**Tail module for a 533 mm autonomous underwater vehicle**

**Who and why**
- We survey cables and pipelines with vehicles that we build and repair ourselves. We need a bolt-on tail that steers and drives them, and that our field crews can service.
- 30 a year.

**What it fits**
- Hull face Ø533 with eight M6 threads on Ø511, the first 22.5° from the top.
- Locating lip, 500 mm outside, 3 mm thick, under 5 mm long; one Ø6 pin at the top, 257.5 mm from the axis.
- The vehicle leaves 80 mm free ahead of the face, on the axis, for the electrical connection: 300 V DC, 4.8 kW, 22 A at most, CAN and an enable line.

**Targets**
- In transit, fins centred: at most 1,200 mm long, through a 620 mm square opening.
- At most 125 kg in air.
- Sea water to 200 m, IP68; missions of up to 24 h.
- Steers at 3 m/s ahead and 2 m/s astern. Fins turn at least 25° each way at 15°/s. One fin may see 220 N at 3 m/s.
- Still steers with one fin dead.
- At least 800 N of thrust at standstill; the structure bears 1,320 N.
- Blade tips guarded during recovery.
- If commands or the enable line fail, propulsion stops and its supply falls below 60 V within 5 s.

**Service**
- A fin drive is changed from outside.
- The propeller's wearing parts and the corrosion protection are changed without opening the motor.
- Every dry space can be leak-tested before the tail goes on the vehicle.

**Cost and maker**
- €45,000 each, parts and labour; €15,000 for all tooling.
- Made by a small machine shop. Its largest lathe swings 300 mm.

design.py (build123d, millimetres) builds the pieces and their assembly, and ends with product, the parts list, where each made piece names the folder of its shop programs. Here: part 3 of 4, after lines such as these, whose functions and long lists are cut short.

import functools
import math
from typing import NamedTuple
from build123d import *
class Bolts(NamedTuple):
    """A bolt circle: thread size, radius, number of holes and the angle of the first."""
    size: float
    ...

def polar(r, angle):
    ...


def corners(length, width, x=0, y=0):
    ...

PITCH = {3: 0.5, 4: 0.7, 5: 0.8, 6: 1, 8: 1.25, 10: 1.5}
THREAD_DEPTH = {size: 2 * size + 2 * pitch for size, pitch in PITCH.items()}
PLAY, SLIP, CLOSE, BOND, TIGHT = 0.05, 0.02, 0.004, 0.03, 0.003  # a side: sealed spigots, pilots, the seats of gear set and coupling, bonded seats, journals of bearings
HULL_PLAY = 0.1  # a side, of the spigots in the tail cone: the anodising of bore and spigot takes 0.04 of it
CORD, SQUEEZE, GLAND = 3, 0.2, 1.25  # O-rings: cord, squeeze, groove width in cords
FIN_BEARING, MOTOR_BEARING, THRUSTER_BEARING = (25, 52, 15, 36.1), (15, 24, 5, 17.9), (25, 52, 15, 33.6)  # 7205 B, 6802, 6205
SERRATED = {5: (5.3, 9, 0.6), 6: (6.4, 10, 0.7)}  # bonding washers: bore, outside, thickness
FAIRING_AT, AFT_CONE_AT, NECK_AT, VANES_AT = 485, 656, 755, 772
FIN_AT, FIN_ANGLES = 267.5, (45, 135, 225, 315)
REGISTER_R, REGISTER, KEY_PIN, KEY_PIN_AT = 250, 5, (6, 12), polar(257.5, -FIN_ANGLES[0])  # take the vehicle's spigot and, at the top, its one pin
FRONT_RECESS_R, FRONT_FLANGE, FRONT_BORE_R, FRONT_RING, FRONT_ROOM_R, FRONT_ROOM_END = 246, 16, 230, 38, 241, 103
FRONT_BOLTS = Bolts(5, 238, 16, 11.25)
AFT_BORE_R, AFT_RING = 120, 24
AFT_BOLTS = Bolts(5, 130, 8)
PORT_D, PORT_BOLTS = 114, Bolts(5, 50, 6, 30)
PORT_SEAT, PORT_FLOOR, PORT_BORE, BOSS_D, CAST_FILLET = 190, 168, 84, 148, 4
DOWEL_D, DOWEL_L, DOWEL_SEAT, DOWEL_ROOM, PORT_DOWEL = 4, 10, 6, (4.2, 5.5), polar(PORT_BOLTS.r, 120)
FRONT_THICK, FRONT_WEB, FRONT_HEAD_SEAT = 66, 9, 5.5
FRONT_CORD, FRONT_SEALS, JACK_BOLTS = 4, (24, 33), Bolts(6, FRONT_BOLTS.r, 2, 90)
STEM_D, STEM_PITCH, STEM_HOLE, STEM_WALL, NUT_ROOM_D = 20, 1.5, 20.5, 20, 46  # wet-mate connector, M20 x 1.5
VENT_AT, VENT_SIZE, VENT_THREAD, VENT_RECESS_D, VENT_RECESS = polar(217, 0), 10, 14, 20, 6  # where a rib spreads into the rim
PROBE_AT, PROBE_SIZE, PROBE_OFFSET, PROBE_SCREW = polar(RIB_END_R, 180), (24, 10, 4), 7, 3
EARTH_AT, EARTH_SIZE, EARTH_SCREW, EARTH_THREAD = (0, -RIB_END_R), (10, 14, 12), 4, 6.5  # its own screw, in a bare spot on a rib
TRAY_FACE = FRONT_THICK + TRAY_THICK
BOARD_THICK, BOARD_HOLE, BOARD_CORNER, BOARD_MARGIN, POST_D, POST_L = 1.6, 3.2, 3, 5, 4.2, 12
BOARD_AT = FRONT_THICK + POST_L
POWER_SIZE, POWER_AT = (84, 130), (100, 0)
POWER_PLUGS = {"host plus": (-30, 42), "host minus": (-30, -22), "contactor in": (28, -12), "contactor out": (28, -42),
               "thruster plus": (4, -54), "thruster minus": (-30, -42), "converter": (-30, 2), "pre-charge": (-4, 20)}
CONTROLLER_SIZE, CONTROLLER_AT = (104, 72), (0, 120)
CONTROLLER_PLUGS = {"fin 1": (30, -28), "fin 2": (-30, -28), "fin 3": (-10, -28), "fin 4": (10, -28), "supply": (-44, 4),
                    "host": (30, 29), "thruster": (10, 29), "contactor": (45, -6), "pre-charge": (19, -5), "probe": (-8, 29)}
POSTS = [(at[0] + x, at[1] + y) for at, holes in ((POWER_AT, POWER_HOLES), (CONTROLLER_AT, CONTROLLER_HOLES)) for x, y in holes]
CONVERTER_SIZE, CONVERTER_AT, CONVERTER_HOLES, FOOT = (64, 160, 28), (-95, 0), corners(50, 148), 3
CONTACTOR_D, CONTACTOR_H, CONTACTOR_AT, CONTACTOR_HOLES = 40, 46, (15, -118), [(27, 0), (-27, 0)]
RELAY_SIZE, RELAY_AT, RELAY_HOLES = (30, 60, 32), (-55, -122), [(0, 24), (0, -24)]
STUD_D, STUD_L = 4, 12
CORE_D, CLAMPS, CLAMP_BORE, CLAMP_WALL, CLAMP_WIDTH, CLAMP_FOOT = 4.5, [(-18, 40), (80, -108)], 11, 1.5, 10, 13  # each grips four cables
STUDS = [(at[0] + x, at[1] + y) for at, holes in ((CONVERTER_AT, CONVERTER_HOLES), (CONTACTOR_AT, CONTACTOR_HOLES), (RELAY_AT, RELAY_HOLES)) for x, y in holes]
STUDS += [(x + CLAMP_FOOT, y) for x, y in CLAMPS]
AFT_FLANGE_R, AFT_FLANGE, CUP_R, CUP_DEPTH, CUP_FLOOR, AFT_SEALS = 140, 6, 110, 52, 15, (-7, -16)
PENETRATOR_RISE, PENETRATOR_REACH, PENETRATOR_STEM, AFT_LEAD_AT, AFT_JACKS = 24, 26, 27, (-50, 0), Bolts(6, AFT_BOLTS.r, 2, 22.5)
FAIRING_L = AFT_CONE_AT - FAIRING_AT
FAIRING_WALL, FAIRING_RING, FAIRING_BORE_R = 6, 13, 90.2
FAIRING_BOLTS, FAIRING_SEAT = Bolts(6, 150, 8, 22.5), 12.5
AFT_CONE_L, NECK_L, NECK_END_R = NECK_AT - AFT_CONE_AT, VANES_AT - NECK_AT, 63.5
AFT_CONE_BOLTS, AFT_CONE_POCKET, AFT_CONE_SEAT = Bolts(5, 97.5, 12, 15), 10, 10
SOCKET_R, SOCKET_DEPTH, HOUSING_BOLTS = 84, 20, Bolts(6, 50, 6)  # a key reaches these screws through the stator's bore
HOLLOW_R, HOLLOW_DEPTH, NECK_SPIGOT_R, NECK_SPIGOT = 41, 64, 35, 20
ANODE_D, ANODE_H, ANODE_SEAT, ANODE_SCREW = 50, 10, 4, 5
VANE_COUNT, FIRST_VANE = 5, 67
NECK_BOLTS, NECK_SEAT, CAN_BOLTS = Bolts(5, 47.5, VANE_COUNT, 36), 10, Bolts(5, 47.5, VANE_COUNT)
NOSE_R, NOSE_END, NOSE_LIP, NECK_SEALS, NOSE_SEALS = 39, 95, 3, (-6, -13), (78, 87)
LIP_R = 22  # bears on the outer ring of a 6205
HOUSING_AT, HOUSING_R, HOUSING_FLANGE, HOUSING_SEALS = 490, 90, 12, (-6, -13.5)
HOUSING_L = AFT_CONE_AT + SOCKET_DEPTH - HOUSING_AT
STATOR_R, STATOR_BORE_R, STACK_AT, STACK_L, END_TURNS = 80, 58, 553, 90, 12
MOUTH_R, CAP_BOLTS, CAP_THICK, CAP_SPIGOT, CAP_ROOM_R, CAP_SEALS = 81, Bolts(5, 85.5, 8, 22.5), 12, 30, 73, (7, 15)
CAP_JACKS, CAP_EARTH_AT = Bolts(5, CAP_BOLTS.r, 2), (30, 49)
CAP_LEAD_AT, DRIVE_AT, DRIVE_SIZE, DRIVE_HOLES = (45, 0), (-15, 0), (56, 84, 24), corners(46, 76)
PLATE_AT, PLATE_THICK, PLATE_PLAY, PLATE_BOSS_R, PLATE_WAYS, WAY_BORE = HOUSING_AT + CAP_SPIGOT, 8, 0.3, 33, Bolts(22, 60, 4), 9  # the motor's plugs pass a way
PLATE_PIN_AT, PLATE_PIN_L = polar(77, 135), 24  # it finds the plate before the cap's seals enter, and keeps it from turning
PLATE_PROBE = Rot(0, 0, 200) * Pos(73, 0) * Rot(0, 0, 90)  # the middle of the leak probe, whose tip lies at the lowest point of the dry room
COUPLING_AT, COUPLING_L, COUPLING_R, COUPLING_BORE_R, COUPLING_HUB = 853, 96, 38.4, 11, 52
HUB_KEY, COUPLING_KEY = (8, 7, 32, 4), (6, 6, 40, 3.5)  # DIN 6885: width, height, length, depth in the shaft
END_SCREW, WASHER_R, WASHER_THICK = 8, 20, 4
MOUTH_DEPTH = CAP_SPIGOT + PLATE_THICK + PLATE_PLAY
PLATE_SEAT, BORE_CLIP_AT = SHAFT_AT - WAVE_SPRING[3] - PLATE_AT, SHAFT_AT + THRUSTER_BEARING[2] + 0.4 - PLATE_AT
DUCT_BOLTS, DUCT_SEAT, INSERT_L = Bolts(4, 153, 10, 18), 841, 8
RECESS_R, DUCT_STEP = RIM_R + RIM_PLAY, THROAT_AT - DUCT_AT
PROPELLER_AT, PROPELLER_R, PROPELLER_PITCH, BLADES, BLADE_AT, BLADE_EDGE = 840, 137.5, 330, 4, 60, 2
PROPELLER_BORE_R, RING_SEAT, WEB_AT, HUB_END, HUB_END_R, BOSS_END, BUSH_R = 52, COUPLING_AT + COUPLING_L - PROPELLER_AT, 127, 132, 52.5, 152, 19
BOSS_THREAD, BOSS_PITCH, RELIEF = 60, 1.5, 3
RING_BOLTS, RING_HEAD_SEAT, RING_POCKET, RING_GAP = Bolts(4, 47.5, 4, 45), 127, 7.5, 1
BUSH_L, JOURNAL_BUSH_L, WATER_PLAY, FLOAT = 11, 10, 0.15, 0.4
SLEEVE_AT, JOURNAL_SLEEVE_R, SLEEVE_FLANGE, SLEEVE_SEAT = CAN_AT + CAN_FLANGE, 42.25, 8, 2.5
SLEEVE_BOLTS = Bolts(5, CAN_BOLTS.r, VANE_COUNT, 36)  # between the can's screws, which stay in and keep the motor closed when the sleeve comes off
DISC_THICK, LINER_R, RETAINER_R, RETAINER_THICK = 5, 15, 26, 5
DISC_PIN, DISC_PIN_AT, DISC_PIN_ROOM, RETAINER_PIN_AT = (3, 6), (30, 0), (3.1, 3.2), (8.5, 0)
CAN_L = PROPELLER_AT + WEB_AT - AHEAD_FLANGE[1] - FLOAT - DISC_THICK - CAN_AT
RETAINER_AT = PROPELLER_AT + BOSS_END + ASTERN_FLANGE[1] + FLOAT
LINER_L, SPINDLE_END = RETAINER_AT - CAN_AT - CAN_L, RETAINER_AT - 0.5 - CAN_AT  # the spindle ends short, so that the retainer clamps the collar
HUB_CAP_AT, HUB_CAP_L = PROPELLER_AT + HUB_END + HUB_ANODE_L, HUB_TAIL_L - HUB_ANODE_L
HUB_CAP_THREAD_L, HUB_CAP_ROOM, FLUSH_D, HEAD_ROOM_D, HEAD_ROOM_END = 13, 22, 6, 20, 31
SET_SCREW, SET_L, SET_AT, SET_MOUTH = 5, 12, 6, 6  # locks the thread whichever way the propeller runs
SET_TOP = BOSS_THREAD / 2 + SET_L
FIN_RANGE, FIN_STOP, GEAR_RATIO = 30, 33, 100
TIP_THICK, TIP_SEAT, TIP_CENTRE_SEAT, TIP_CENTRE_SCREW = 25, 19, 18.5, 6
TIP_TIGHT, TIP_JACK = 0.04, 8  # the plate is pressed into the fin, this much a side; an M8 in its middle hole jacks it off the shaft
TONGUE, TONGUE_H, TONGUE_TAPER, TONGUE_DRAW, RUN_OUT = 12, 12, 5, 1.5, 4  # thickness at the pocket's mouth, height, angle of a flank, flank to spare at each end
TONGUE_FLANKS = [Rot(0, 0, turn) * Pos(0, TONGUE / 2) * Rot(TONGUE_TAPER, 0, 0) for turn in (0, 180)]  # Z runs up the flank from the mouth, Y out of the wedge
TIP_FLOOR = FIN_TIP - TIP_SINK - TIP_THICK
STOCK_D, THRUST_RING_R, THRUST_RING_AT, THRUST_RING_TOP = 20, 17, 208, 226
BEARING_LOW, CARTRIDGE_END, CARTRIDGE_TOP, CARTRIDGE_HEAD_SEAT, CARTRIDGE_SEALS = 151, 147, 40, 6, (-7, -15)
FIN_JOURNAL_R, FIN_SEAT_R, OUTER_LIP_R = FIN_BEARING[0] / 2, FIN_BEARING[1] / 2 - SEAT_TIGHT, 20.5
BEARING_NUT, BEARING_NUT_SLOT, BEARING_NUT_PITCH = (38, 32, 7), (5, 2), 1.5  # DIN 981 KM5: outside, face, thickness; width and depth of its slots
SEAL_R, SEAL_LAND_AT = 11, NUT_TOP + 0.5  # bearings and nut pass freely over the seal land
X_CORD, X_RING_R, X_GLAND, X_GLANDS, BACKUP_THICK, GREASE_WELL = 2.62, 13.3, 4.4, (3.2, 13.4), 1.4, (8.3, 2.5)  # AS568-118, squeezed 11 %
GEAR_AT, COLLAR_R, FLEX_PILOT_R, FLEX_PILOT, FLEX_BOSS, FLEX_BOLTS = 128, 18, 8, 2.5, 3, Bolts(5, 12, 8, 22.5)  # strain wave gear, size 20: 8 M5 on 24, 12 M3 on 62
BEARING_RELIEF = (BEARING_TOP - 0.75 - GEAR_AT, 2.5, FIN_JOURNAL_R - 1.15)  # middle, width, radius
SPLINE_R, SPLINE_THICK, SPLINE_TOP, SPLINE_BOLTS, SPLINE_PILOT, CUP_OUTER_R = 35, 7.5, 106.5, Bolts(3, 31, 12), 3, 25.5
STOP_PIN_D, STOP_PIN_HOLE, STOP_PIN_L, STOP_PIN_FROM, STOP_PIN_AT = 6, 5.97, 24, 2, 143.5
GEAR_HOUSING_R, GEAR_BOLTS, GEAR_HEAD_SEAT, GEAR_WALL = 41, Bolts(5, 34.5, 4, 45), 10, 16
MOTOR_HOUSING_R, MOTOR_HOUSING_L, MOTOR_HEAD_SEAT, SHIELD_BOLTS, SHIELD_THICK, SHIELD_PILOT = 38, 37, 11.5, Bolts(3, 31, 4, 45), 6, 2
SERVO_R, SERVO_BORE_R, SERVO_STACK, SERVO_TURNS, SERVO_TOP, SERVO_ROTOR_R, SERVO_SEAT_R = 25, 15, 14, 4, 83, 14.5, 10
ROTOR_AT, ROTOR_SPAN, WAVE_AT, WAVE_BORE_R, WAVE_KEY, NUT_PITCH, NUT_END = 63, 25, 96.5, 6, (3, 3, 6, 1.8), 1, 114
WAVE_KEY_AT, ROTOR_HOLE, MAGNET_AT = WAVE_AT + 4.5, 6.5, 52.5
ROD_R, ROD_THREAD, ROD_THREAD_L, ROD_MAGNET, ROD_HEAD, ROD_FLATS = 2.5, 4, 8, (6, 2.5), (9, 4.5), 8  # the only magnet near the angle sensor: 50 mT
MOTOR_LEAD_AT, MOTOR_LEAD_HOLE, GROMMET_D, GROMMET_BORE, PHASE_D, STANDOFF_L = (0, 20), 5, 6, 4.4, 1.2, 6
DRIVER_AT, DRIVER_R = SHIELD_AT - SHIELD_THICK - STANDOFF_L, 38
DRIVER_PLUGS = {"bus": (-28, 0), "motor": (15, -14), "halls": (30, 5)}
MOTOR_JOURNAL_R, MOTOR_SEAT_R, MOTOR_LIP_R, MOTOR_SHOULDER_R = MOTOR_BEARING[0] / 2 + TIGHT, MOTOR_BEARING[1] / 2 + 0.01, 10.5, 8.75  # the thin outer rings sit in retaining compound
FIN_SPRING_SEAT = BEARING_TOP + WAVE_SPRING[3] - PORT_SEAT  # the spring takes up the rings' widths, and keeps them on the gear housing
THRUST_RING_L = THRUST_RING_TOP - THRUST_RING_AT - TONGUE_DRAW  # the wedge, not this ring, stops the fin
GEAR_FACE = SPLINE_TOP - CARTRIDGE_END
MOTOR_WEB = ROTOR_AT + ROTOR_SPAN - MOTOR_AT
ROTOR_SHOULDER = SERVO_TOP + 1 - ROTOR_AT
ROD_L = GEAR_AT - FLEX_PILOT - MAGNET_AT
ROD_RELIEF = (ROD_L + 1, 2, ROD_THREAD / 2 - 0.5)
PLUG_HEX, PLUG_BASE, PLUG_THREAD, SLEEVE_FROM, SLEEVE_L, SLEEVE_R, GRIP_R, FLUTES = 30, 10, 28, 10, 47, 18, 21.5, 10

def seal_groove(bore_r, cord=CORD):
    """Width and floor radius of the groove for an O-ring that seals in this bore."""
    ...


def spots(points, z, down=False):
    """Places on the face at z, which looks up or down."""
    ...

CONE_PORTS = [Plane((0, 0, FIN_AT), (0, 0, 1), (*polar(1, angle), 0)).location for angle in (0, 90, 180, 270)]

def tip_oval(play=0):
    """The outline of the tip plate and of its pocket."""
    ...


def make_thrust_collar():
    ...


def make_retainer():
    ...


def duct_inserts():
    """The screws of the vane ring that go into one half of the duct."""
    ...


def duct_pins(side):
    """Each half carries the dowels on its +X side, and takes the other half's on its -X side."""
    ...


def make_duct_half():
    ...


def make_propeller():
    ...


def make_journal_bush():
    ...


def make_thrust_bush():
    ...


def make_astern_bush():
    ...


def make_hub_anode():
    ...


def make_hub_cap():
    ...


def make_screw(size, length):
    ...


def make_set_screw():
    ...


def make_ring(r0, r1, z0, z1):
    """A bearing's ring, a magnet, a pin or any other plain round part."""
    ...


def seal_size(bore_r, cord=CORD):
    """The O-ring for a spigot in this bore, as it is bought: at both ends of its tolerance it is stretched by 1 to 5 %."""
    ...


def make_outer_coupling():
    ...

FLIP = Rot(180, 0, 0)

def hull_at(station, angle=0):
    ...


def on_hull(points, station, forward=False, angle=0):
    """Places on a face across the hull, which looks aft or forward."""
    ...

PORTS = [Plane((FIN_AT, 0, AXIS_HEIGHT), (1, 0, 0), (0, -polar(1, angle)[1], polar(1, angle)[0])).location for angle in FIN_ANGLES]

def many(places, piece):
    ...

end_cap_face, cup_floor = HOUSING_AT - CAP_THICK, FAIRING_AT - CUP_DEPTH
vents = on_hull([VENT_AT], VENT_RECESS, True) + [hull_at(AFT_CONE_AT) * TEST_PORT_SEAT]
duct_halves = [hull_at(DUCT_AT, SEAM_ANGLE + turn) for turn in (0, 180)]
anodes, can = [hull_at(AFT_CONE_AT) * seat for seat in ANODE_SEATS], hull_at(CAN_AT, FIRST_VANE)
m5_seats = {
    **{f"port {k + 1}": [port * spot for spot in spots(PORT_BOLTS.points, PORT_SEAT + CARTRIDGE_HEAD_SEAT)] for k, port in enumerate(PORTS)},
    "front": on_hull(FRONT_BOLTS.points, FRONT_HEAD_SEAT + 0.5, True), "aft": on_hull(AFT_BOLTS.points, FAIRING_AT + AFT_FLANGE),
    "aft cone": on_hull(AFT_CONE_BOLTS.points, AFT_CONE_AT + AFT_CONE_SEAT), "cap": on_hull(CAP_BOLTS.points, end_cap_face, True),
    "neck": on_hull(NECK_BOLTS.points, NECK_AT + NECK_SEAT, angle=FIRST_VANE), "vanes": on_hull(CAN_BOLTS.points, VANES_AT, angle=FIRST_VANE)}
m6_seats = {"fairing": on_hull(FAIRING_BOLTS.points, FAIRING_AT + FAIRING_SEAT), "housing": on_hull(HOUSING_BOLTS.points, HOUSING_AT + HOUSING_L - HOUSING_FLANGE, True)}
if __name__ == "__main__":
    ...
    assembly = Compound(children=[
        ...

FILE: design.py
        *many(on_hull(SLEEVE_BOLTS.points, SLEEVE_AT + SLEEVE_SEAT, angle=FIRST_VANE), make_screw(5, 16)),  # Sleeve screw, thread lock
        can * Pos(0, 0, CAN_L) * make_thrust_collar(),  # Thrust collar-1
        can * Pos(*DISC_PIN_AT, CAN_L - DISC_PIN[1] / 2) * make_ring(0, DISC_PIN[0] / 2, 0, DISC_PIN[1]),  # Collar pin-1
        hull_at(RETAINER_AT, FIRST_VANE) * make_retainer(),  # Retainer-1
        can * Pos(*RETAINER_PIN_AT, SPINDLE_END - DOWEL_SEAT) * make_ring(0, DOWEL_D / 2, 0, DOWEL_L),  # Retainer pin-1
        hull_at(PROPELLER_AT) * make_propeller(),  # Propeller-1
        hull_at(COUPLING_AT) * make_outer_coupling(),  # Outer coupling-1
        *many(on_hull(RING_BOLTS.points, PROPELLER_AT + RING_HEAD_SEAT), make_screw(4, 25)),  # Coupling screw, thread lock
        hull_at(PROPELLER_AT) * make_journal_bush(),  # Journal bush-1
        hull_at(PROPELLER_AT + WEB_AT) * make_thrust_bush(),  # Thrust bush-1
        hull_at(PROPELLER_AT + BOSS_END) * FLIP * make_astern_bush(),  # Astern bush-1
        hull_at(PROPELLER_AT + HUB_END) * make_hub_anode(),  # Hub anode-1
        hull_at(HUB_CAP_AT) * make_hub_cap(),  # Hub cap-1
        hull_at(HUB_CAP_AT + SET_AT) * Pos(SET_TOP, 0) * Rot(0, 90, 0) * make_set_screw(),  # Cap set screw-1
        *many(duct_halves, make_duct_half()),  # Duct half
        *many([half * place * Pos(0, 0, -DOWEL_L / 2) for half in duct_halves for place in duct_pins(1)], make_ring(0, DOWEL_D / 2, 0, DOWEL_L)),  # Duct dowel
        *many([half * spot for half in duct_halves for spot in spots(duct_inserts(), DUCT_STEP, True)], make_ring(2, 2.5, -INSERT_L, 0)),  # Duct insert
        *many(on_hull(DUCT_BOLTS.points, DUCT_SEAT, True, FIRST_VANE), make_screw(4, 25)),  # Duct screw, thread lock
    ])

    # ======== The product

    LOCKED = ("Tray screw", "Shaft screw", "Bearing nut", "Flexspline screw", "Wave nut", "End screw", "Can screw", "Sleeve screw", "Coupling screw", "Duct screw")

    def full(piece):
        return piece + ", thread lock" * (piece in LOCKED)

    def names(piece, count, group=0):
        """The copies of a piece; `group` counts the fins from 0."""
        return [f"{full(piece)}-{group * count + k + 1}" for k in range(count)]

    def made(material, finish, **more):
        return dict(material=material, finish=finish, **more)

    def cap_screw(size, length):
        return {"bought": f"ISO4762 M{size}x{length}", "material": STAINLESS, "finish": "stainless steel"}

    def o_ring(bore, cord):
        return {"bought": f"ORING {bore}x{cord}", "material": "rubber NBR"}

    def unit(name, material, finish, grams, **more):
        return dict(bought=name, material=material, finish=finish, grams=grams, **more)

    def thread(male, d, pitch, z0, z1, at=(0, 0)):
        return {"male": male, "d": d, "pitch": pitch, "from": [*at, z0], "to": [*at, z1]}

    ALLOY, CAST, STAINLESS, ACETAL = "aluminium 6061-T6", "aluminium A356", "stainless steel 316", "acetal (POM)"
    BLACK, BRIGHT = "#303032 paint", "aluminium"
    GEAR_SET = "strain wave gear component set with Oldham hub, size 20, 100:1, 40 N m"
    MATCHED_BEARING = "angular contact ball bearing 7205 B, 25 x 52 x 15, 40 degrees, matched for a preload of 300 N back to back, greased"
    COUPLING = "magnetic coupling 105 N m, SmCo across 3.8 mm: inner rotor 76.8 x 96, outer rotor 104 x 82.4 x 96 sheathed in stainless steel"
    CONTACTS = "16 contacts of 10 A, 60 A in all, 600 V"  # four in parallel for each pole, three for earth, five for signals
    # The aluminium castings go out for T6 heat treatment before they are machined; then the tail cone is vacuum impregnated and proved at 3 MPa. Their steps leave that out
    own = {
        "Tail cone": made(CAST, BLACK), "Fairing": made(CAST, BLACK), "Vane ring": made(CAST, BLACK),
        "Front bulkhead": made(ALLOY, BLACK), "Aft bulkhead": made(ALLOY, BLACK), "Aft cone": made(ALLOY, BLACK), "Neck ring": made(ALLOY, BLACK),
        "Board tray": made("aluminium 5052-H32", BRIGHT), "Power board": made("FR4", "green plastic"), "Controller board": made("FR4", "green plastic"),
        "Fin": made(ACETAL, "#3a3a3c plastic"), "Tip plate": made(STAINLESS, "stainless steel"), "Fin shaft": made(STAINLESS, "stainless steel"),
        "Cartridge": made(ALLOY, BLACK), "Thrust ring": made("PTFE", "black plastic"),
        "Gear housing": made(ALLOY, BRIGHT), "Motor housing": made(ALLOY, BRIGHT), "End shield": made(ALLOY, BRIGHT),
        "Rotor shaft": made("stainless steel 303", "stainless steel"), "Driver board": made("FR4", "green plastic"),
        "Encoder rod": made("brass C360", "brass", threads=[thread(True, ROD_THREAD, PITCH[ROD_THREAD], ROD_L + ROD_THREAD_L, ROD_L + ROD_RELIEF[1])]),
        "Thruster housing": made(ALLOY, BRIGHT), "End cap": made(ALLOY, BRIGHT), "Bearing plate": made(ALLOY, BRIGHT), "Rotor hub": made(ALLOY, BRIGHT),
        "Thruster shaft": made(STAINLESS, "stainless steel"), "End washer": made(STAINLESS, "stainless steel"), "Containment can": made("titanium grade 2", "titanium"),
        "Coupling spacer": made(STAINLESS, "stainless steel"),
        "Propeller": made(STAINLESS, "stainless steel", threads=[thread(True, BOSS_THREAD, BOSS_PITCH, BOSS_END, HUB_END + RELIEF)]),
        "Journal sleeve": made(STAINLESS, "chrome"), "Thrust collar": made(STAINLESS, "chrome"), "Retainer": made(STAINLESS, "chrome"), "Hub anode": made("zinc", "zinc"),
        **{bush: made("phenolic laminate", "brown plastic") for bush in ("Journal bush", "Thrust bush", "Astern bush")},
        "Hub cap": made(ACETAL, "#303032 plastic", threads=[thread(False, BOSS_THREAD, BOSS_PITCH, 0, HUB_CAP_THREAD_L)]),
        "Duct half": made(ACETAL, "#303032 plastic"),
    }
    own["Fin shaft"]["threads"] = [thread(False, ROD_THREAD, PITCH[ROD_THREAD], -FLEX_PILOT, THREAD_DEPTH[ROD_THREAD] - FLEX_PILOT),
                                   thread(True, FIN_BEARING[0], BEARING_NUT_PITCH, SEAL_LAND_AT - GEAR_AT, BEARING_RELIEF[0])]
    bought = {
        "Front bulkhead screw": cap_screw(5, 20), "Probe screw": cap_screw(PROBE_SCREW, 10), "Tray screw": cap_screw(5, 12), "Board screw": cap_screw(3, 6),
        "Aft bulkhead screw": cap_screw(5, 16), "Anode screw": cap_screw(ANODE_SCREW, 12), "Fairing screw": cap_screw(6, 25), "Tip screw": cap_screw(5, 30),
        "Shaft screw": cap_screw(TIP_CENTRE_SCREW, 16), "Cartridge screw": cap_screw(5, 16), "Gear housing screw": cap_screw(5, 20),
        "Flexspline screw": {"bought": "ISO4762 M5x10"}, "Motor screw": {"bought": "ISO4762 M3x25"}, "Driver screw": cap_screw(3, 6),
        "Aft cone screw": cap_screw(5, 20), "Housing screw": cap_screw(6, 20), "Earth screw": cap_screw(EARTH_SCREW, 8), "End cap screw": cap_screw(5, 20),
        "Drive screw": cap_screw(3, 8), "Neck screw": cap_screw(5, 20), "End screw": cap_screw(END_SCREW, 20), "Can screw": cap_screw(5, 70), "Sleeve screw": cap_screw(5, 16),
        "Coupling screw": cap_screw(4, 25), "Duct screw": cap_screw(4, 25), "Cap set screw": {"bought": f"ISO4026 M{SET_SCREW}x{SET_L}", "material": STAINLESS, "finish": "stainless steel"},
        "Front seal": o_ring(*seal_size(FRONT_BORE_R, FRONT_CORD)), "Aft seal": o_ring(*seal_size(AFT_BORE_R)), "Cartridge seal": o_ring(*seal_size(PORT_BORE / 2)),
        "Housing seal": o_ring(*seal_size(SOCKET_R)), "End cap seal": o_ring(*seal_size(MOUTH_R)), "Neck seal": o_ring(*seal_size(NECK_SPIGOT_R)),
        "Can seal": o_ring(*seal_size(NOSE_R)), "Connector seal": o_ring(STEM_D + 2, 2), "Plug seal": o_ring(VENT_SIZE + 2, 2), "Penetrator seal": o_ring(STEM_D + 2, 2),
        "Connector nut": {"bought": f"ISO4035 M{STEM_D}x{STEM_PITCH}"}, "Penetrator nut": {"bought": f"ISO4035 M{STEM_D}x{STEM_PITCH}"},
        "Wave nut": {"bought": f"ISO4035 M{2 * WAVE_BORE_R}x{NUT_PITCH}"}, "Stud nut": {"bought": f"ISO10511 M{STUD_D}"},
        "Board post": {"bought": f"STANDOFF M3x{POST_L}"}, "Tray stud": {"bought": f"STUD M{STUD_D}x{STUD_L}"},
        "Duct insert": {"bought": f"INSERT M4x{INSERT_L}", "material": STAINLESS, "finish": "stainless steel"},
        **{name: {"bought": "ISO2338 {}x{}".format(*size), "material": STAINLESS} for name, size in (
            ("Port dowel", (DOWEL_D, DOWEL_L)), ("Duct dowel", (DOWEL_D, DOWEL_L)), ("Retainer pin", (DOWEL_D, DOWEL_L)), ("Plate pin", (DOWEL_D, PLATE_PIN_L)), ("Collar pin", DISC_PIN))},
        **{f"Bonding washer M{size}": unit("serrated contact washer {} x {} x {}".format(*washer), STAINLESS, "stainless steel", 0.2) for size, washer in SERRATED.items()},
        "Stop pin": unit(f"hardened dowel pin ISO 8734 {STOP_PIN_D} m6 x {STOP_PIN_L}", "bearing steel 100Cr6", "steel", 5),
        "Encoder magnet": unit("disc magnet {} x {}, magnetised across its diameter, NdFeB N35H, nickel plated".format(*ROD_MAGNET), "steel", "chrome", 0.5),
        **{f"{name} bearing {ring}": {"bought": f"BEARING {number}"} for name, number in (("Motor", 6802), ("Thruster", 6205)) for ring in ("inner", "outer")},
        "Fin bearing inner": unit(MATCHED_BEARING, "bearing steel 100Cr6", "steel", 45), "Fin bearing outer": unit(MATCHED_BEARING, "bearing steel 100Cr6", "steel", 85),
        "Bearing nut": unit("slotted lock nut DIN 981 KM5, M25 x 1.5", "steel", "steel", 25, threads=[thread(False, FIN_BEARING[0], BEARING_NUT_PITCH, 0, BEARING_NUT[2])]),
        "Connector": unit(f"wet-mate bulkhead connector, {CONTACTS}, M20 x 1.5", "brass", "brass", 190,
                          threads=[thread(True, STEM_D, STEM_PITCH, 0, -STEM_WALL - 14), thread(True, PLUG_THREAD, STEM_PITCH, 26, PLUG_BASE)]),
        "Locking sleeve": unit("locking sleeve for a wet-mate connector, M28 x 1.5", ACETAL, "#8e1410 plastic", 35, threads=[thread(False, PLUG_THREAD, STEM_PITCH, 0, 18)]),
        "Penetrator": unit(f"right-angle wet-mate bulkhead connector with plug, {CONTACTS}, M20 x 1.5", STAINLESS, "black rubber", 220,
                           threads=[thread(True, STEM_D, STEM_PITCH, 0, -PENETRATOR_STEM)]),
        "Vacuum plug": unit("vacuum port plug M10 with relief valve", STAINLESS, "stainless steel", 16, threads=[thread(True, VENT_SIZE, PITCH[VENT_SIZE], 0, -10)]),
        "Anode": unit("zinc disc anode 50 mm", "zinc", "zinc", 120),
        "Cable clamp": unit(f"nylon P-clamp for a bundle of {CLAMP_BORE} mm", "PA6", "white plastic", 2),
        "Earth terminal": unit("tinned earth terminal with two screw clamps for 4 mm2, on a serrated foot", "brass", "brass", 16),
        "Leak probe": unit("leak probe, water sensor with two electrodes", "ABS", "blue plastic", 3),
        "Converter": unit("isolated DC-DC converter 300 V to 24 V 300 W, base-plate cooled", ALLOY, "black paint", 480),
        "Contactor": unit("sealed DC contactor 450 V 50 A, coil 24 V 3 W", "PBT-GF30 V0", "black plastic", 130),
        "Pre-charge relay": unit("sealed DC changeover relay 450 V 5 A, coil 24 V 2 W", "PBT-GF30 V0", "black plastic", 60),
        "Thruster drive": unit("brushless servo drive 400 V 30 A with CAN, safe torque off, an analogue input and keyed sockets, base-plate cooled", ALLOY, "blue paint", 210),
        "Thruster stator": unit("frameless brushless motor stator 160 x 90, 300 V 4.5 kW, 42 N m, with Hall sensors and thermistor", "electrical steel M270-35A", "copper", 6800),
        "Thruster rotor": unit("frameless motor rotor 114 x 90, sleeved magnets", "steel", "dark grey paint", 2200),
        "Inner coupling": unit(COUPLING, "steel", "stainless steel", 2450),

        "Outer coupling": unit(COUPLING, "steel", "stainless steel", 2300,
                               threads=[thread(False, RING_BOLTS.size, PITCH[RING_BOLTS.size], COUPLING_L, COUPLING_L - THREAD_DEPTH[RING_BOLTS.size], at) for at in RING_BOLTS.points]),
        "Fin stator": unit("frameless brushless motor stator 50 x 14, 24 V 1.5 A, 0.45 N m, with Hall sensors", "electrical steel M270-35A", "copper", 130),
        "Fin rotor": unit("frameless motor rotor 29 x 16, sleeved magnets", "steel", "dark grey paint", 42),
        "Circular spline": unit(GEAR_SET, "steel", "steel", 100), "Flexspline": unit(GEAR_SET, "steel", "steel", 33), "Wave generator": unit(GEAR_SET, "steel", "steel", 120),
        "Driver standoff": unit("hexagon standoff M3 x 6, male and female", "brass", "brass", 2,
                                threads=[thread(True, 3, PITCH[3], 0, -2 * SHIELD_THICK), thread(False, 3, PITCH[3], STANDOFF_L, 0.8)]),
        "Grommet": unit("rubber grommet for a 6 mm hole in an 8 mm wall", "rubber NBR", "black rubber", 0.2),
        "Lead grommet": unit("split rubber grommet for a 22 mm hole in an 8 mm wall", "rubber NBR", "black rubber", 4),
        "Shaft seal": unit("X-ring AS568-118, 21.89 x 2.62 NBR", "rubber NBR", "black rubber", 0.6),
        "Backup ring": unit("split PTFE backup ring 22 x 26.6 x 1.4", "PTFE", "white plastic", 0.5, flexible=True),
        "Hub circlip": unit("circlip DIN 471 30 x 1.5", "spring steel", "blackened steel", 3, flexible=True),
        "Bearing circlip": unit("circlip DIN 472 52 x 2", "spring steel", "blackened steel", 9, flexible=True),
        **{name: unit("wave spring washer for a 52 mm bearing, free height 3.5", "spring steel", "blackened steel", 2, flexible=True) for name in ("Wave spring", "Fin spring")},
        **{name: unit("parallel key DIN 6885 A {} x {} x {}".format(*key), "steel C45", "steel", grams)
           for name, key, grams in (("Wave key", WAVE_KEY, 0.4), ("Hub key", HUB_KEY, 13), ("Coupling key", COUPLING_KEY, 11))},
    }

    def of_fin(k, **counts):
        return [name for piece, count in counts.items() for name in names(piece.replace("_", " "), count, k)]

    def put(copies, way=None, travel=60):
        copies = [copies] if isinstance(copies, str) else copies
        return {"put": copies, "from": list(way), "travel": travel} if way else {"put": copies}

    def bearing(name, number):
        return [f"{name} bearing inner-{number}", f"{name} bearing outer-{number}"]

    def bond(flange, way, travel=20):
        size, seats = (5, m5_seats) if flange in m5_seats else (6, m6_seats)
        return put(f"Bonding washer M{size}-{list(seats).index(flange) + 1}", way, travel)

    AFT, FORE, TOP = Vector(1, 0, 0), Vector(-1, 0, 0), Vector(0, 0, 1)
    bodies, joints, couples, drives, joins, order = {"hull": ["Tail cone-1"]}, [], [], [], [], []
    for k, port in enumerate(PORTS):
        n, out = k + 1, Plane(port).z_dir
        fin, rotor = f"fin {n}", f"fin rotor {n}"
        bodies[fin] = of_fin(k, Fin=1, Tip_plate=1, Tip_screw=2, Shaft_screw=1, Fin_shaft=1, Fin_bearing_inner=2, Bearing_nut=1, Stop_pin=1,
                             Flexspline=1, Flexspline_screw=FLEX_BOLTS.count, Encoder_rod=1, Encoder_magnet=1)
        bodies[rotor] = of_fin(k, Rotor_shaft=1, Fin_rotor=1, Motor_bearing_inner=2, Wave_generator=1, Wave_key=1, Wave_nut=1)
        joints += [{"name": fin, "type": "hinge", "on": "hull", "moves": fin, "at": (port * Pos(0, 0, PORT_SEAT)).position, "axis": out, "range": [-FIN_RANGE, FIN_RANGE]},
                   {"name": rotor, "type": "hinge", "on": "hull", "moves": rotor, "at": (port * Pos(0, 0, ROTOR_AT)).position, "axis": out}]
        couples.append({"follows": rotor, "drive": fin, "ratio": -GEAR_RATIO, "between": [f"Wave generator-{n}", f"Flexspline-{n}"], "unit": True})
        # 0.45 N m lasting and 0.75 N m at 2.5 A, through 100:1 at 80 %
        drives.append({"joint": fin, "by": [f"Fin stator-{n}", f"Fin rotor-{n}"], "rated": 35, "peak": 60, "speed": 20, "brake": False})
        joins += [[f"Fin stator-{n}", f"Motor housing-{n}", "glue"], [f"Fin rotor-{n}", f"Rotor shaft-{n}", "glue"],
                  [f"Encoder magnet-{n}", f"Encoder rod-{n}", "glue"], [f"Encoder rod-{n}", f"Fin shaft-{n}", "glue"],  # the rod is screwed in with thread lock
                  [f"Stop pin-{n}", f"Fin shaft-{n}", "press"], [f"Port dowel-{n}", "Tail cone-1", "press"],
                  *[[ring, f"Fin shaft-{n}", "press"] for ring in names("Fin bearing inner", 2, k)],
                  *[[ring, f"Cartridge-{n}", "press"] for ring in names("Fin bearing outer", 2, k)], [f"Tip plate-{n}", f"Fin-{n}", "press"],
                  *[[ring, f"Rotor shaft-{n}", "press"] for ring in names("Motor bearing inner", 2, k)],
                  [f"Motor bearing outer-{2 * n - 1}", f"Motor housing-{n}", "glue"], [f"Motor bearing outer-{2 * n}", f"End shield-{n}", "glue"]]
        order += [
            {"group": f"shaft {n}", "steps": [
                put(f"Fin shaft-{n}"), put(f"Stop pin-{n}", AFT, 20), put(bearing("Fin", 2 * n - 1), out, 230),
                put(bearing("Fin", 2 * n), out, 215), put(names("Bearing nut", 1, k), out, 200)]},
            {"group": f"blade {n}", "steps": [put(f"Fin-{n}"), put(f"Tip plate-{n}", out, 30), put(names("Tip screw", 2, k), out, 40)]},
            {"group": f"rotor {n}", "steps": [
                put(f"Rotor shaft-{n}"), put(f"Fin rotor-{n}", -out, 40), put(bearing("Motor", 2 * n - 1), out, 35), put(bearing("Motor", 2 * n), -out, 20)]},
            {"group": f"motor {n}", "steps": [
                put(f"Motor housing-{n}"), put(f"Fin stator-{n}", -out, 40), put(f"@rotor {n}", -out, 70), put(f"Wave key-{n}", AFT, 5),
                put(f"Wave generator-{n}", out, 30), put(names("Wave nut", 1, k), out, 15)]},
            {"group": f"shield {n}", "steps": [put(f"End shield-{n}"), put(f"Grommet-{n}", -out, 12)]},
            {"group": f"rod {n}", "steps": [put(f"Encoder rod-{n}"), put(f"Encoder magnet-{n}", -out, 10)]},
            {"group": f"drive {n}", "steps": [
                put(f"Cartridge-{n}"), put(f"Backup ring-{2 * n - 1}", -out), put(f"Shaft seal-{2 * n - 1}", -out), put(f"Backup ring-{2 * n}", out), put(f"Shaft seal-{2 * n}", out),
                put(names("Cartridge seal", 2, k), -out), put(f"Fin spring-{n}", -out), put(f"@shaft {n}", -out, 230),
                put(f"Gear housing-{n}", -out, 50), put(names("Gear housing screw", GEAR_BOLTS.count, k), -out),
                put(f"Flexspline-{n}", -out, 40), put(names("Flexspline screw", FLEX_BOLTS.count, k), -out),
                put(f"Circular spline-{n}", -out, 60), put(f"@motor {n}", -out, 70), put(names("Motor screw", SPLINE_BOLTS.count, k), -out),
                put(f"@rod {n}", -out, 90), put(f"@shield {n}", -out, 20), put(names("Driver standoff", SHIELD_BOLTS.count, k), -out, 20),
                put(f"Driver board-{n}", -out, 20), put(names("Driver screw", SHIELD_BOLTS.count, k), -out, 20)]}]

    # The magnets turn the dry shaft and the wet propeller as one until they slip at 105 N m, 1.5 times the drive's peak, so both are one body
    # At 900 r/min these blades take about 25 N m and, with the duct, push about 950 N
    bushes = ["Journal bush-1", "Thrust bush-1", "Astern bush-1"]
    bodies["propeller"] = ["Propeller-1", "Hub cap-1", "Cap set screw-1", "Outer coupling-1", *names("Coupling screw", RING_BOLTS.count), *bushes, "Hub anode-1",
                           "Thruster shaft-1", "Thruster rotor-1", "Rotor hub-1", "Hub key-1", "Hub circlip-1", *names("Thruster bearing inner", 2),
                           "Coupling spacer-1", "Inner coupling-1", "Coupling key-1", "End washer-1", *names("End screw", 1)]
    joints.append({"name": "propeller", "type": "hinge", "on": "hull", "moves": "propeller", "at": hull_at(PROPELLER_AT).position, "axis": FORE})
    drives.append({"joint": "propeller", "by": ["Thruster stator-1", "Thruster rotor-1"], "rated": 42, "peak": 69, "speed": 5400, "brake": False})
    joins += [["Thruster stator-1", "Thruster housing-1", "glue"], ["Thruster rotor-1", "Rotor hub-1", "glue"],
              *[[part, "Propeller-1", "glue"] for part in [*bushes, "Outer coupling-1"]],  # epoxy fills the crevice round the magnet ring
              ["Retainer pin-1", "Containment can-1", "press"], ["Plate pin-1", "End cap-1", "press"],
              *[[ring, "Thruster shaft-1", "press"] for ring in names("Thruster bearing inner", 2)],
              # The knurled inserts are melted in; the dowels are m6 in reamed holes, but drawn at their nominal size
              *[[part, f"Duct half-{k + 1}", "press"] for k in (0, 1) for part in names("Duct insert", 5, k) + names("Duct dowel", 2, k)],
              *[[part, "Board tray-1", "press"] for part in names("Board post", len(POSTS)) + names("Tray stud", len(STUDS))]]

    seam = Plane(duct_halves[0]).y_dir
    order += [
        {"group": "aft bulkhead", "steps": [
            put("Aft bulkhead-1"), put(names("Aft seal", 2), FORE, 80), put("Penetrator seal-1", AFT, 70), put("Penetrator-1", AFT, 100), put("Penetrator nut-1", FORE, 20)]},
        {"group": "tray", "steps": [
            put("Board tray-1"), put(names("Board post", len(POSTS)) + names("Tray stud", len(STUDS)), FORE, 20),
            put(["Power board-1", "Controller board-1", "Converter-1", "Contactor-1", "Pre-charge relay-1", *names("Cable clamp", 2)], AFT, 30),
            put(names("Board screw", len(POSTS)) + names("Stud nut", len(STUDS)), AFT, 30)]},
        {"group": "front bulkhead", "steps": [
            put("Front bulkhead-1"), put(names("Front seal", 2), AFT, 50), put(["Connector seal-1", "Plug seal-1"], FORE, 20), put(["Connector-1", "Vacuum plug-1"], FORE, 50),
            put("Connector nut-1", AFT, 40), put("Locking sleeve-1", FORE, 50), put("@tray", AFT, 20), put(names("Tray screw", 8), AFT, 30),
            put(["Leak probe-1", "Earth terminal-1"], AFT, 20), put(["Probe screw-1", "Earth screw-1"], AFT, 20)]},
        {"group": "bearing plate", "steps": [
            put("Bearing plate-1"), put("Wave spring-1", AFT, 30), put(bearing("Thruster", 1), AFT, 30), put("Bearing circlip-1", AFT, 15),
            put("Leak probe-2", AFT, 25), put("Probe screw-2", AFT, 30)]},
        {"group": "end cap", "steps": [
            put("End cap-1"), put(names("End cap seal", 2), AFT, 40), put("Penetrator seal-2", FORE, 10), put("Penetrator-2", FORE, 35), put("Penetrator nut-2", AFT, 40),
            put(["Thruster drive-1", "Earth terminal-2"], AFT, 40), put([*names("Drive screw", 4), "Earth screw-2"], AFT, 45), put("Plate pin-1", AFT, 10)]},
        {"group": "thruster rotor", "steps": [
            put("Thruster shaft-1"), put("Hub key-1", TOP, 20), put("Rotor hub-1", FORE, 130), put("Thruster rotor-1", FORE, 130), put("Hub circlip-1", FORE, 90),
            put(bearing("Thruster", 2), AFT, 80), put("@bearing plate", FORE, 30)]},
        {"group": "housing", "steps": [put("Thruster housing-1"), put("Thruster stator-1", FORE, 180), put(names("Housing seal", 2), AFT, 25)]},
        {"group": "neck", "steps": [put("Neck ring-1"), put(names("Neck seal", 2), FORE, 25)]},
        {"group": "vanes", "steps": [put("Vane ring-1"), bond("vanes", FORE)]},
        {"group": "can", "steps": [
            put("Containment can-1"), put(["Collar pin-1", "Retainer pin-1"], AFT, 10), put("Thrust collar-1", AFT, 45)]},
        {"group": "propeller", "steps": [
            put("Propeller-1"), put("Thrust bush-1", FORE, 150), put("Astern bush-1", AFT, 20), put("Outer coupling-1", FORE, 120), put(names("Coupling screw", RING_BOLTS.count), AFT, 50),
            put("Journal bush-1", FORE, 20)]},
        {"group": "duct 1", "steps": [put("Duct half-1"), put(names("Duct insert", 5), FORE, 70), put(names("Duct dowel", 2), -seam, 15)]},
        {"group": "duct 2", "steps": [put("Duct half-2"), put(names("Duct insert", 5, 1), FORE, 70), put(names("Duct dowel", 2, 1), seam, 15)]},
        {"group": "thruster", "steps": [
            put("Aft cone-1"), put("@housing", FORE, 30), bond("housing", FORE, 180), put(names("Housing screw", HOUSING_BOLTS.count), FORE, 210),
            put("@neck", AFT, 30), bond("neck", AFT, 90), put(names("Neck screw", NECK_BOLTS.count), AFT, 110), put("@thruster rotor", FORE, 430),
            # The stator's leads are drawn through the plate as it nears the housing, and plugged with the probe's into the drive while the cap lies open beside it
            put("Lead grommet-1", FORE, 45), put("@end cap", FORE),
            bond("cap", FORE), put(names("End cap screw", CAP_BOLTS.count), FORE, 60),
            put("Coupling spacer-1", AFT, 60), put("Coupling key-1", TOP, 20), put("Inner coupling-1", AFT, 60), put("End washer-1", AFT, 60), put(names("End screw", 1), AFT, 70)]},
        put("Tail cone-1"),
        *[step for k, port in enumerate(PORTS) for step in (
            put(f"Port dowel-{k + 1}", Plane(port).z_dir), put(f"@drive {k + 1}", Plane(port).z_dir, 210),
            bond(f"port {k + 1}", Plane(port).z_dir, 50), put(names("Cartridge screw", PORT_BOLTS.count, k), Plane(port).z_dir))],
        put("@aft bulkhead", AFT, 100), bond("aft", AFT), put(names("Aft bulkhead screw", AFT_BOLTS.count), AFT, 30),
        put("@front bulkhead", FORE, 120), bond("front", FORE), put(names("Front bulkhead screw", FRONT_BOLTS.count), FORE, 30),
        put("Fairing-1", AFT, 20), bond("fairing", AFT, 80), put(names("Fairing screw", FAIRING_BOLTS.count), AFT, 80),
        put("@thruster", AFT, 230), bond("aft cone", AFT, 60), put(names("Aft cone screw", AFT_CONE_BOLTS.count), AFT, 60),
        *[put(f"{piece}-{k + 1}", Plane(seat).z_dir, 25) for k, seat in enumerate(anodes) for piece in ("Anode", "Anode screw")],
        # The can's seals go on after the vane ring, whose bore must not pass over them; the retainer's screw is tightened to 18 N m
        put("@vanes", AFT, 190), put(names("Can seal", 2), AFT, 125), put("@can", AFT, 180), put(names("Can screw", CAN_BOLTS.count), AFT, 240),
        put("Journal sleeve-1", AFT, 170), put(names("Sleeve screw", SLEEVE_BOLTS.count), AFT, 190),
        # Now that the can closes it, the thruster is proved with a vacuum through the port in the aft cone
        put("Plug seal-2", Plane(vents[1]).z_dir, 20), put("Vacuum plug-2", Plane(vents[1]).z_dir, 30),
        put("@propeller", AFT, 165), put("Retainer-1", AFT, 10), put(names("End screw", 1, 1), AFT, 30),
        put("Hub anode-1", AFT, 45), put("Hub cap-1", AFT, 45), put("Cap set screw-1", TOP, 40),
        put("@duct 1", seam, 180), put("@duct 2", -seam, 180),
        *[{"put": [screw], "path": [list(FORE * 70), list(place.position - hull_at(DUCT_SEAT).position)]}
          for screw, place in zip(names("Duct screw", DUCT_BOLTS.count), on_hull(DUCT_BOLTS.points, DUCT_SEAT, True, FIRST_VANE))],
        *[step for k, port in enumerate(PORTS) for step in (
            put(f"Thrust ring-{k + 1}", Plane(port).z_dir, 170), put(f"@blade {k + 1}", Plane(port).z_dir, 220), put(names("Shaft screw", 1, k), Plane(port).z_dir, 40))],
    ]

    # Supply rails and wiring
    #   300 V, 22 A: vehicle > connector > power board (30 A fuse) > contactor > both penetrators > thruster drive > stator (3 phases, Hall sensors)
    #   Pre-charge: the relay lays a resistor from the drive's link to the supply; the contactor closes when the drive reports a full link
    #   300 V, 1 A: power board (2 A fuse) > converter
    #   24 V, 12.5 A: converter > controller board > the thruster drive's logic, and the stop switch
    #   24 V behind the stop switch: a fused port for each fin (2.5 A) > driver board > fin stator; both coils; the thruster drive's safe-torque-off input
    #   3.3 V, 0.2 A: a regulator on the controller and on each driver board, which reads its shaft's angle and its stator's Hall sensors
    #   CAN: vehicle > controller board > driver boards and thruster drive.
    #   Leaks: the hull's probe has an input on the controller board, the thruster's on the drive, whose logic is always fed and reports it over CAN.
    #     With either probe wet, the controller opens the contactor and keeps it open.
    #   Earth: vehicle > connector > terminal on the front bulkhead > both penetrators > terminal in the end cap > stator. Tray and drive lie on bare metal.
    #   Bonding: a serrated washer on a bare seat and a bare thread tie each housing to the next, to earth and to the anodes, with 0.1 ohm at most.
    #     The other wet screws go in with jointing compound. The propeller has an anode of its own.
    #   Stop: without the vehicle's enable line, or when commands cease, the stop switch opens. Contactor and relay drop, and the relay
    #     lays the resistor across the link, which falls under 60 V in 3 s with the propeller at rest. The enable line also cuts the coils' return, should the stop switch
    #     fail closed; the controller reads that line and the switched rail, and reports when they disagree.
    #   Start: the stop switch ramps its rail up in 13 ms, so the driver boards' 940 uF draw 2 A.
    # A lead of several cores is one cable, and the plugs at the leads' ends are left out
    BACK, AHEAD, SIDEWAYS, INWARD = (0, 0, 1), (0, 0, -1), (0, -1, 0), (-1, 0, 0)
    stem_end, converter_top, aft_stem, cap_stem = STEM_WALL + 14, TRAY_FACE + CONVERTER_SIZE[2], cup_floor - PENETRATOR_STEM, end_cap_face + PENETRATOR_STEM
    drive_top, plug_top, bundle = HOUSING_AT + DRIVE_SIZE[2], DRIVER_AT - BOARD_THICK - 8, corners(CORE_D, CORE_D)

    def way(x, y, station, heading):
        return ["hull", (hull_at(station) * Pos(x, y, 0)).position, Vector(heading[2], -heading[1], heading[0]).normalized()]

    def plug(board, plugs, name, heading=1, height=9):
        return way(board[0] + plugs[name][0], board[1] + plugs[name][1], BOARD_AT + BOARD_THICK + height, (0, 0, heading))

    def power(name, heading=1):
        return plug(POWER_AT, POWER_PLUGS, name, heading, 6)

    def controller(name, heading=1):
        return plug(CONTROLLER_AT, CONTROLLER_PLUGS, name, heading)

    def contactor(x, y=0, height=CONTACTOR_H):
        return way(CONTACTOR_AT[0] + x, CONTACTOR_AT[1] + y, TRAY_FACE + height, AHEAD)

    def relay(y):
        return way(RELAY_AT[0], RELAY_AT[1] + y, TRAY_FACE + RELAY_SIZE[2], AHEAD)

    def earth(y, heading, at=EARTH_AT, station=FRONT_THICK):
        return way(at[0], at[1] - CLAMP_FOOT + y, station + EARTH_SIZE[2], heading)

    def in_drive(port, x, y, z, heading):
        return ["hull", (port * Pos(x, y, z)).position, Plane(port).from_local_coords(heading) - port.position]

    def cable(d, colour, *points):
        return {"d": d, "finish": f"{colour} rubber", "through": list(points)}

    def arch(start, end, height):
        """From one point on the tray to another, that high above it."""
        middle, across = (start[1] + end[1]) / 2, end[1] - start[1]
        return [start, ["hull", Vector(TRAY_FACE + height, middle.Y, middle.Z), Vector(0, across.Y, across.Z).normalized()], end]

    def from_connector(d, colour, x, y, end, height):
        return cable(d, colour, way(x, y, stem_end, BACK), *arch(way(x, y, TRAY_FACE + 20, BACK), end, height))

    def clamped(start, clamp, core, height=34):
        """From a terminal down through a clamp, and up again; from beyond the clamp it makes a U-turn first."""
        x, y, station = clamp[0] + core[0], clamp[1], TRAY_FACE + CLAMP_WALL + CLAMP_BORE / 2 + core[1]
        mouth = way(x, y + CLAMP_WIDTH, station, SIDEWAYS)
        if start[1].Y > mouth[1].Y:
            lead = [start, way(x - 32, y + CLAMP_WIDTH, station + 20, (0, 1, -0.3)), way(x - 16, y + CLAMP_WIDTH + 16, station + 8, (1, 0, -0.5)), mouth]
        else:
            lead = arch(start, mouth, height)
        return [*lead, way(x, y - CLAMP_WIDTH, station, SIDEWAYS), way(x, y - CLAMP_WIDTH - 18, station + 18, BACK)]

    def slack(r, first, last, station, drift=0):
        """A service loop round the hull's axis: a lead is plugged before its bulkhead, drive or thruster is pushed home."""
        steps, sense = math.ceil(abs(last - first) / 60), math.copysign(1, last - first)
        return [way(*polar(r, angle), station + drift * k / steps, (*polar(sense, angle + 90), 0)) for k in range(steps + 1) for angle in [first + (last - first) * k / steps]]

    cables = [
        from_connector(CORE_D, "red", 4, 2.5, power("host plus", -1), 59), from_connector(CORE_D, "black", 3, -3.5, power("host minus", -1), 53),
        from_connector(4, "grey", -3.5, 2, controller("host", -1), 82), from_connector(CORE_D, "green", -3, -3.5, earth(3.5, AHEAD), 58),
        cable(CORE_D, "red", *arch(power("contactor in"), contactor(-9), 97)), cable(CORE_D, "red", *arch(power("contactor out"), contactor(9), 79)),
        cable(5, "orange", *arch(power("converter"), way(CONVERTER_AT[0], -50, converter_top, AHEAD), 87)),
        cable(5, "blue", *arch(controller("supply"), way(CONVERTER_AT[0], 50, converter_top, AHEAD), 65)),
        cable(3, "blue", *arch(controller("contactor"), contactor(0, 14, CONTACTOR_H - 6), 105)),
        cable(5, "orange", *arch(power("pre-charge"), relay(-8), 72)), cable(3, "blue", *arch(controller("pre-charge"), relay(8), 70)),
        cable(2, "grey", controller("probe"), way(-90, 115, TRAY_FACE + 75, (-1, -0.7, 0)), way(PROBE_AT[0] - 12, 0, FRONT_THICK + PROBE_SIZE[2], AHEAD)),
        cable(13, "black", way(AFT_LEAD_AT[0], PENETRATOR_REACH, cup_floor + PENETRATOR_RISE, (0, 1, 0)), *slack(97, 85, -265, cup_floor + 32, -18),
              way(CAP_LEAD_AT[0], PENETRATOR_REACH, end_cap_face - PENETRATOR_RISE, SIDEWAYS)),
        cable(3, "green", way(CAP_LEAD_AT[0], 6, cap_stem, BACK), way(38, 21, PLATE_AT - 3, (-0.4, 1, 0)), earth(-3.5, AHEAD, CAP_EARTH_AT, HOUSING_AT)),
    ]
    to_thruster = (("red", power("thruster plus")), ("grey", controller("thruster")), ("green", earth(-3.5, BACK)), ("black", power("thruster minus")))
    for (colour, start), (x, y) in zip(to_thruster, bundle):
        cables.append(cable(CORE_D, colour, *clamped(start, CLAMPS[1], (x, y), 40), *slack(145 + x, -100, -280, 205 + y), way(x, y, 240, BACK), way(x, y, 310, BACK),
                            way(AFT_LEAD_AT[0] + x, y, aft_stem, BACK)))
    for colour, row in (("black", -5), ("red", -1.5), ("grey", 2)):
        cables.append(cable(3, colour, way(CAP_LEAD_AT[0], row, cap_stem, BACK), way(DRIVE_AT[0] + DRIVE_SIZE[0] / 2, row, drive_top - 2, INWARD)))
    # The grommet holds the stator's leads clear of the rotor; their slack lies in the end cap
    for colour, (x, y) in zip(("green", "red", "yellow", "blue", "grey"), Bolts(0, 2.8, 5, 180).points):
        r, station = PLATE_WAYS.r + x, drive_top - 7 + y
        lead = [way(-r - 4, -y, STACK_AT - END_TURNS, (0.5, 0, -1)), way(-r, -y, PLATE_AT + PLATE_THICK, AHEAD), way(-r, -y, PLATE_AT, AHEAD)]
        if colour == "green":
            lead += [*slack(r + 5, 200, 380, station), earth(3.5, (-1, 0, -0.7), CAP_EARTH_AT, HOUSING_AT)]
        else:
            lead += [*slack(r + 5, 200, 435, station), way(DRIVE_AT[0] - x, DRIVE_SIZE[1] / 2 - 8, station, SIDEWAYS)]
        cables.append(cable(3.2, colour, *lead))
    plate_face, probe_side = PLATE_AT + PLATE_THICK, (PLATE_PROBE * Pos(0, PROBE_SIZE[1] / 2)).position
    cables.append(cable(2, "grey", way(probe_side.X, probe_side.Y, plate_face + 2, tuple(-probe_side)), way(-46, -10, plate_face + 7, (0, 1, 0.3)), way(7 - PLATE_WAYS.r, 0, plate_face + 9, INWARD),
                        way(-PLATE_WAYS.r, 0, plate_face + 2, AHEAD), way(-PLATE_WAYS.r, 0, PLATE_AT, AHEAD), *slack(PLATE_WAYS.r + 5, 200, 435, drive_top - 7),
                        way(DRIVE_AT[0], DRIVE_SIZE[1] / 2 - 8, drive_top - 7, SIDEWAYS)))
    for k, (port, angle) in enumerate(zip(PORTS, FIN_ANGLES)):
        bus, motor, halls = (Vector(x, -y) for x, y in DRIVER_PLUGS.values())
        hole = Vector(*MOTOR_LEAD_AT)
        along = (motor - hole).normalized()
        cables.append(cable(CORE_D, "black", *clamped(controller(f"fin {k + 1}"), CLAMPS[0], bundle[k]), *slack(100, 170, 350, 178 + 6 * k),
                            way(*polar(20, angle), FIN_AT + bus.X - 20, BACK), in_drive(port, bus.X, bus.Y, plug_top, BACK)))
        phases = [(colour, along.cross(Vector(BACK)) * side * (PHASE_D + 0.1), motor) for side, colour in zip((-1, 0, 1), ("red", "yellow", "blue"))]
        for colour, aside, socket in [*phases, ("grey", along * -(PHASE_D + 0.1), halls)]:
            start, loop = hole + aside, socket - hole
            low, end = start + loop / 2, start + loop
            cables.append(cable(PHASE_D, colour, in_drive(port, start.X, start.Y, SERVO_TOP - SERVO_STACK - SERVO_TURNS, AHEAD), in_drive(port, start.X, start.Y, plug_top, AHEAD),
                                in_drive(port, low.X, low.Y, plug_top - loop.length / 2, loop.normalized()), in_drive(port, end.X, end.Y, plug_top, BACK)))

    def steer(angles, turns, seconds):
        return {"move": {**{f"fin {k + 1}": angle for k, angle in enumerate(angles)}, "propeller": 360 * turns}, "seconds": seconds, "steady": True}

    def on_face(r, z):
        """A point that lies beside all holes, keyways and water grooves."""
        return [*polar(r, 260), z]

    def fit(r, z, band, ra=None, position=None):
        """A round face, with its band on the drawn size, its finish, and the zone of its axis."""
        return {"at": on_face(r, z), "size": band, **{word: value for word, value in dict(ra=ra, position=position).items() if value}}

    def level(r, z, place=0.05):
        """A plane face that sets an end play."""
        return {"at": on_face(r, z), "place": place}

    def seal_bore(r, z, band="H8"):
        return fit(r, z, band, ra=0.8)

    def spigot(r, z, grooves, bore_r, cord=CORD, band="h8"):
        """A sealed spigot and the floors of its O-ring grooves."""
        return [fit(r, z, band), *[fit(seal_groove(bore_r, cord)[1], middle, "h9", ra=1.6) for middle in grooves]]

    def held(*features, datums=()):
        return {"general": "ISO 2768-mK", "features": list(features), **({"datums": [on_face(r, z) for r, z in datums]} if datums else {})}

    def wedge(mouth):
        """Both flanks: their bands let the plate draw 0.6 further or less far."""
        return [{"at": list((Pos(0, 0, mouth) * flank * Pos(0, 0, TONGUE_H / 2)).position), "place": 0.025, "ra": 1.6} for flank in TONGUE_FLANKS]

    def oval(play, z):
        """The flanks of the tip plate or of its pocket: 0 to 0.08 tight a side."""
        return [{"at": [*tuple(edge.center())[:2], z], "place": 0.02} for edge in tip_oval(play).edges().filter_by(GeomType.LINE)]

    def flanged(flange):
        return held(fit(LINER_R + WATER_PLAY, BUSH_L / 2, "H9"), fit(BUSH_R - BOND, BUSH_L / 2, "h9"), level(BUSH_R + 3, -flange[1]), datums=[(BUSH_R + 3, 0)])

    TRUE, INPUT_TRUE = 0.02, 0.025  # zones of the axes that centre a gear set: its splines, and its input ahead of the Oldham hub
    seal_land, port_bore = SEAL_R - SLIP, (PORT_SEAT + PORT_FLOOR) / 2
    tolerances = {
        "Tail cone": held(seal_bore(FRONT_BORE_R, FRONT_SEALS[0], "H9"), seal_bore(AFT_BORE_R, FAIRING_AT + AFT_SEALS[0]), fit(REGISTER_R, REGISTER / 2, "H9"),
                          *[{**seal_bore(0, 0), "at": list((port * Pos(PORT_BORE / 2, 0, port_bore)).position)} for port in CONE_PORTS]),
        "Front bulkhead": held(*spigot(FRONT_BORE_R - HULL_PLAY, FRONT_THICK - 10, FRONT_SEALS, FRONT_BORE_R, FRONT_CORD, "h9")),
        "Aft bulkhead": held(*spigot(AFT_BORE_R - HULL_PLAY, -2, AFT_SEALS, AFT_BORE_R), fit(AFT_FLANGE_R - 2 * PLAY, AFT_FLANGE / 2, "h9")),
        "Fairing": held(fit(AFT_FLANGE_R, FAIRING_RING / 2, "H9"), fit(FAIRING_BORE_R, FAIRING_L - FAIRING_RING / 2, "H9")),
        "Aft cone": held(seal_bore(SOCKET_R, SOCKET_DEPTH / 2), seal_bore(NECK_SPIGOT_R, AFT_CONE_L + NECK_SEALS[1]), level(NECK_SPIGOT_R + 4, AFT_CONE_L),
                         datums=[(HOLLOW_R + 3, SOCKET_DEPTH), (SOCKET_R, SOCKET_DEPTH / 2)]),

        "Cartridge": held(fit(FIN_SEAT_R, BEARING_LOW - PORT_SEAT, "H6"), level(OUTER_LIP_R + 1.5, FIN_SPRING_SEAT), fit(SEAL_R + 0.1, X_GLANDS[1] + 3.2, "H8"),
                          *[fit(X_RING_R, z, "H8", 0.8, TRUE) for z in X_GLANDS], *spigot(PORT_BORE / 2 - HULL_PLAY, -2, CARTRIDGE_SEALS, PORT_BORE / 2),
                          datums=[(GEAR_BOLTS.r, CARTRIDGE_END - PORT_SEAT), (FIN_SEAT_R, BEARING_LOW - PORT_SEAT)]),
        "Fin shaft": held(fit(FIN_JOURNAL_R + TIGHT, BEARING_LOW + FIN_BEARING[2] - GEAR_AT, "js5"), fit(seal_land, PORT_SEAT + X_GLANDS[1] - GEAR_AT, "h7", 0.4, 2 * TRUE),
                          fit(FLEX_PILOT_R - CLOSE, -FLEX_PILOT / 2, "h6", position=TRUE), fit(STOCK_D / 2 - BOND, TIP_FLOOR - GEAR_AT - 20, "h8"),
                          *wedge(TIP_FLOOR - GEAR_AT), datums=[(FIN_JOURNAL_R + 1.5, BEARING_LOW - GEAR_AT), (FIN_JOURNAL_R + TIGHT, BEARING_LOW + FIN_BEARING[2] - GEAR_AT)]),
        "Tip plate": held(*wedge(0), *oval(-TIP_TIGHT, TIP_THICK / 2)),
        "Fin": held(fit(STOCK_D / 2, TIP_FLOOR - 20, "H9"), *oval(0, TIP_FLOOR + TIP_THICK / 2)),
        "Thrust ring": held(fit(SEAL_R + 0.15, THRUST_RING_L / 2, "H11"), fit(THRUST_RING_R - 0.2, THRUST_RING_L / 2, "h11")),
        "Gear housing": held(fit(FIN_SEAT_R - CLOSE, 2, "h6"), fit(SPLINE_R, GEAR_FACE - 1, "H6", position=TRUE), level(OUTER_LIP_R + 1.5, BEARING_LOW - CARTRIDGE_END),
                             datums=[(GEAR_BOLTS.r, 0), (FIN_SEAT_R - CLOSE, 2)]),
        "Motor housing": held(fit(SPLINE_R, 1, "H6"), fit(MOTOR_SEAT_R, MOTOR_WEB + 2, "H7", position=INPUT_TRUE), fit(SERVO_R, -MOTOR_HOUSING_L + 10, "H7", position=INPUT_TRUE),
                              level(MOTOR_LIP_R + 0.8, MOTOR_WEB + MOTOR_BEARING[2]), level(SERVO_R + 1.5, -MOTOR_HOUSING_L), datums=[(SPLINE_R - 1, 0), (SPLINE_R, 1)]),
        "End shield": held(fit(SERVO_R - SLIP, SHIELD_PILOT / 2, "h7"), fit(MOTOR_SEAT_R, 0, "H7", position=INPUT_TRUE), datums=[(SHIELD_BOLTS.r, 0), (SERVO_R - SLIP, SHIELD_PILOT / 2)]),
        "Rotor shaft": held(fit(MOTOR_JOURNAL_R, -2, "js6"), fit(MOTOR_JOURNAL_R, ROTOR_SPAN + 2, "js6"), fit(SERVO_SEAT_R - BOND, ROTOR_SHOULDER - 8, "h8"),
                            fit(WAVE_BORE_R - CLOSE, WAVE_KEY_AT - ROTOR_AT, "h6", position=INPUT_TRUE), level(MOTOR_JOURNAL_R + 0.5, 0),
                            datums=[(MOTOR_JOURNAL_R + 0.5, ROTOR_SPAN), (MOTOR_JOURNAL_R, ROTOR_SPAN + 2)]),

        "Encoder rod": held(fit(ROD_MAGNET[0] / 2 + 0.05, ROD_MAGNET[1] / 2, "H10"), fit(ROD_R, ROD_L / 2, "h11")),

        "Thruster housing": held(seal_bore(MOUTH_R, CAP_SEALS[1]), fit(STATOR_R, STACK_AT + STACK_L / 2 - HOUSING_AT, "H7"), fit(HOUSING_R, HOUSING_L / 2, "h10"),
                                 *spigot(SOCKET_R - PLAY, HOUSING_L - 2, [HOUSING_L + z for z in HOUSING_SEALS], SOCKET_R),
                                 level(STATOR_R + 0.5, MOUTH_DEPTH), level(HOLLOW_R + 3, HOUSING_L), datums=[(CAP_BOLTS.r, 0), (MOUTH_R, CAP_SEALS[1])]),
        "End cap": held(*spigot(MOUTH_R - PLAY, 2, CAP_SEALS, MOUTH_R), level(CAP_ROOM_R + 3, CAP_SPIGOT), datums=[(CAP_BOLTS.r, 0), (MOUTH_R - PLAY, 2)]),
        "Bearing plate": held(fit(MOUTH_R - SLIP, PLATE_THICK / 2, "h7"), fit(THRUSTER_BEARING[1] / 2, PLATE_SEAT + 9, "H7"),
                              level(CAP_ROOM_R + 3, PLATE_THICK), level(LIP_R + 2, PLATE_SEAT), datums=[(CAP_ROOM_R + 3, 0), (MOUTH_R - SLIP, PLATE_THICK / 2)]),
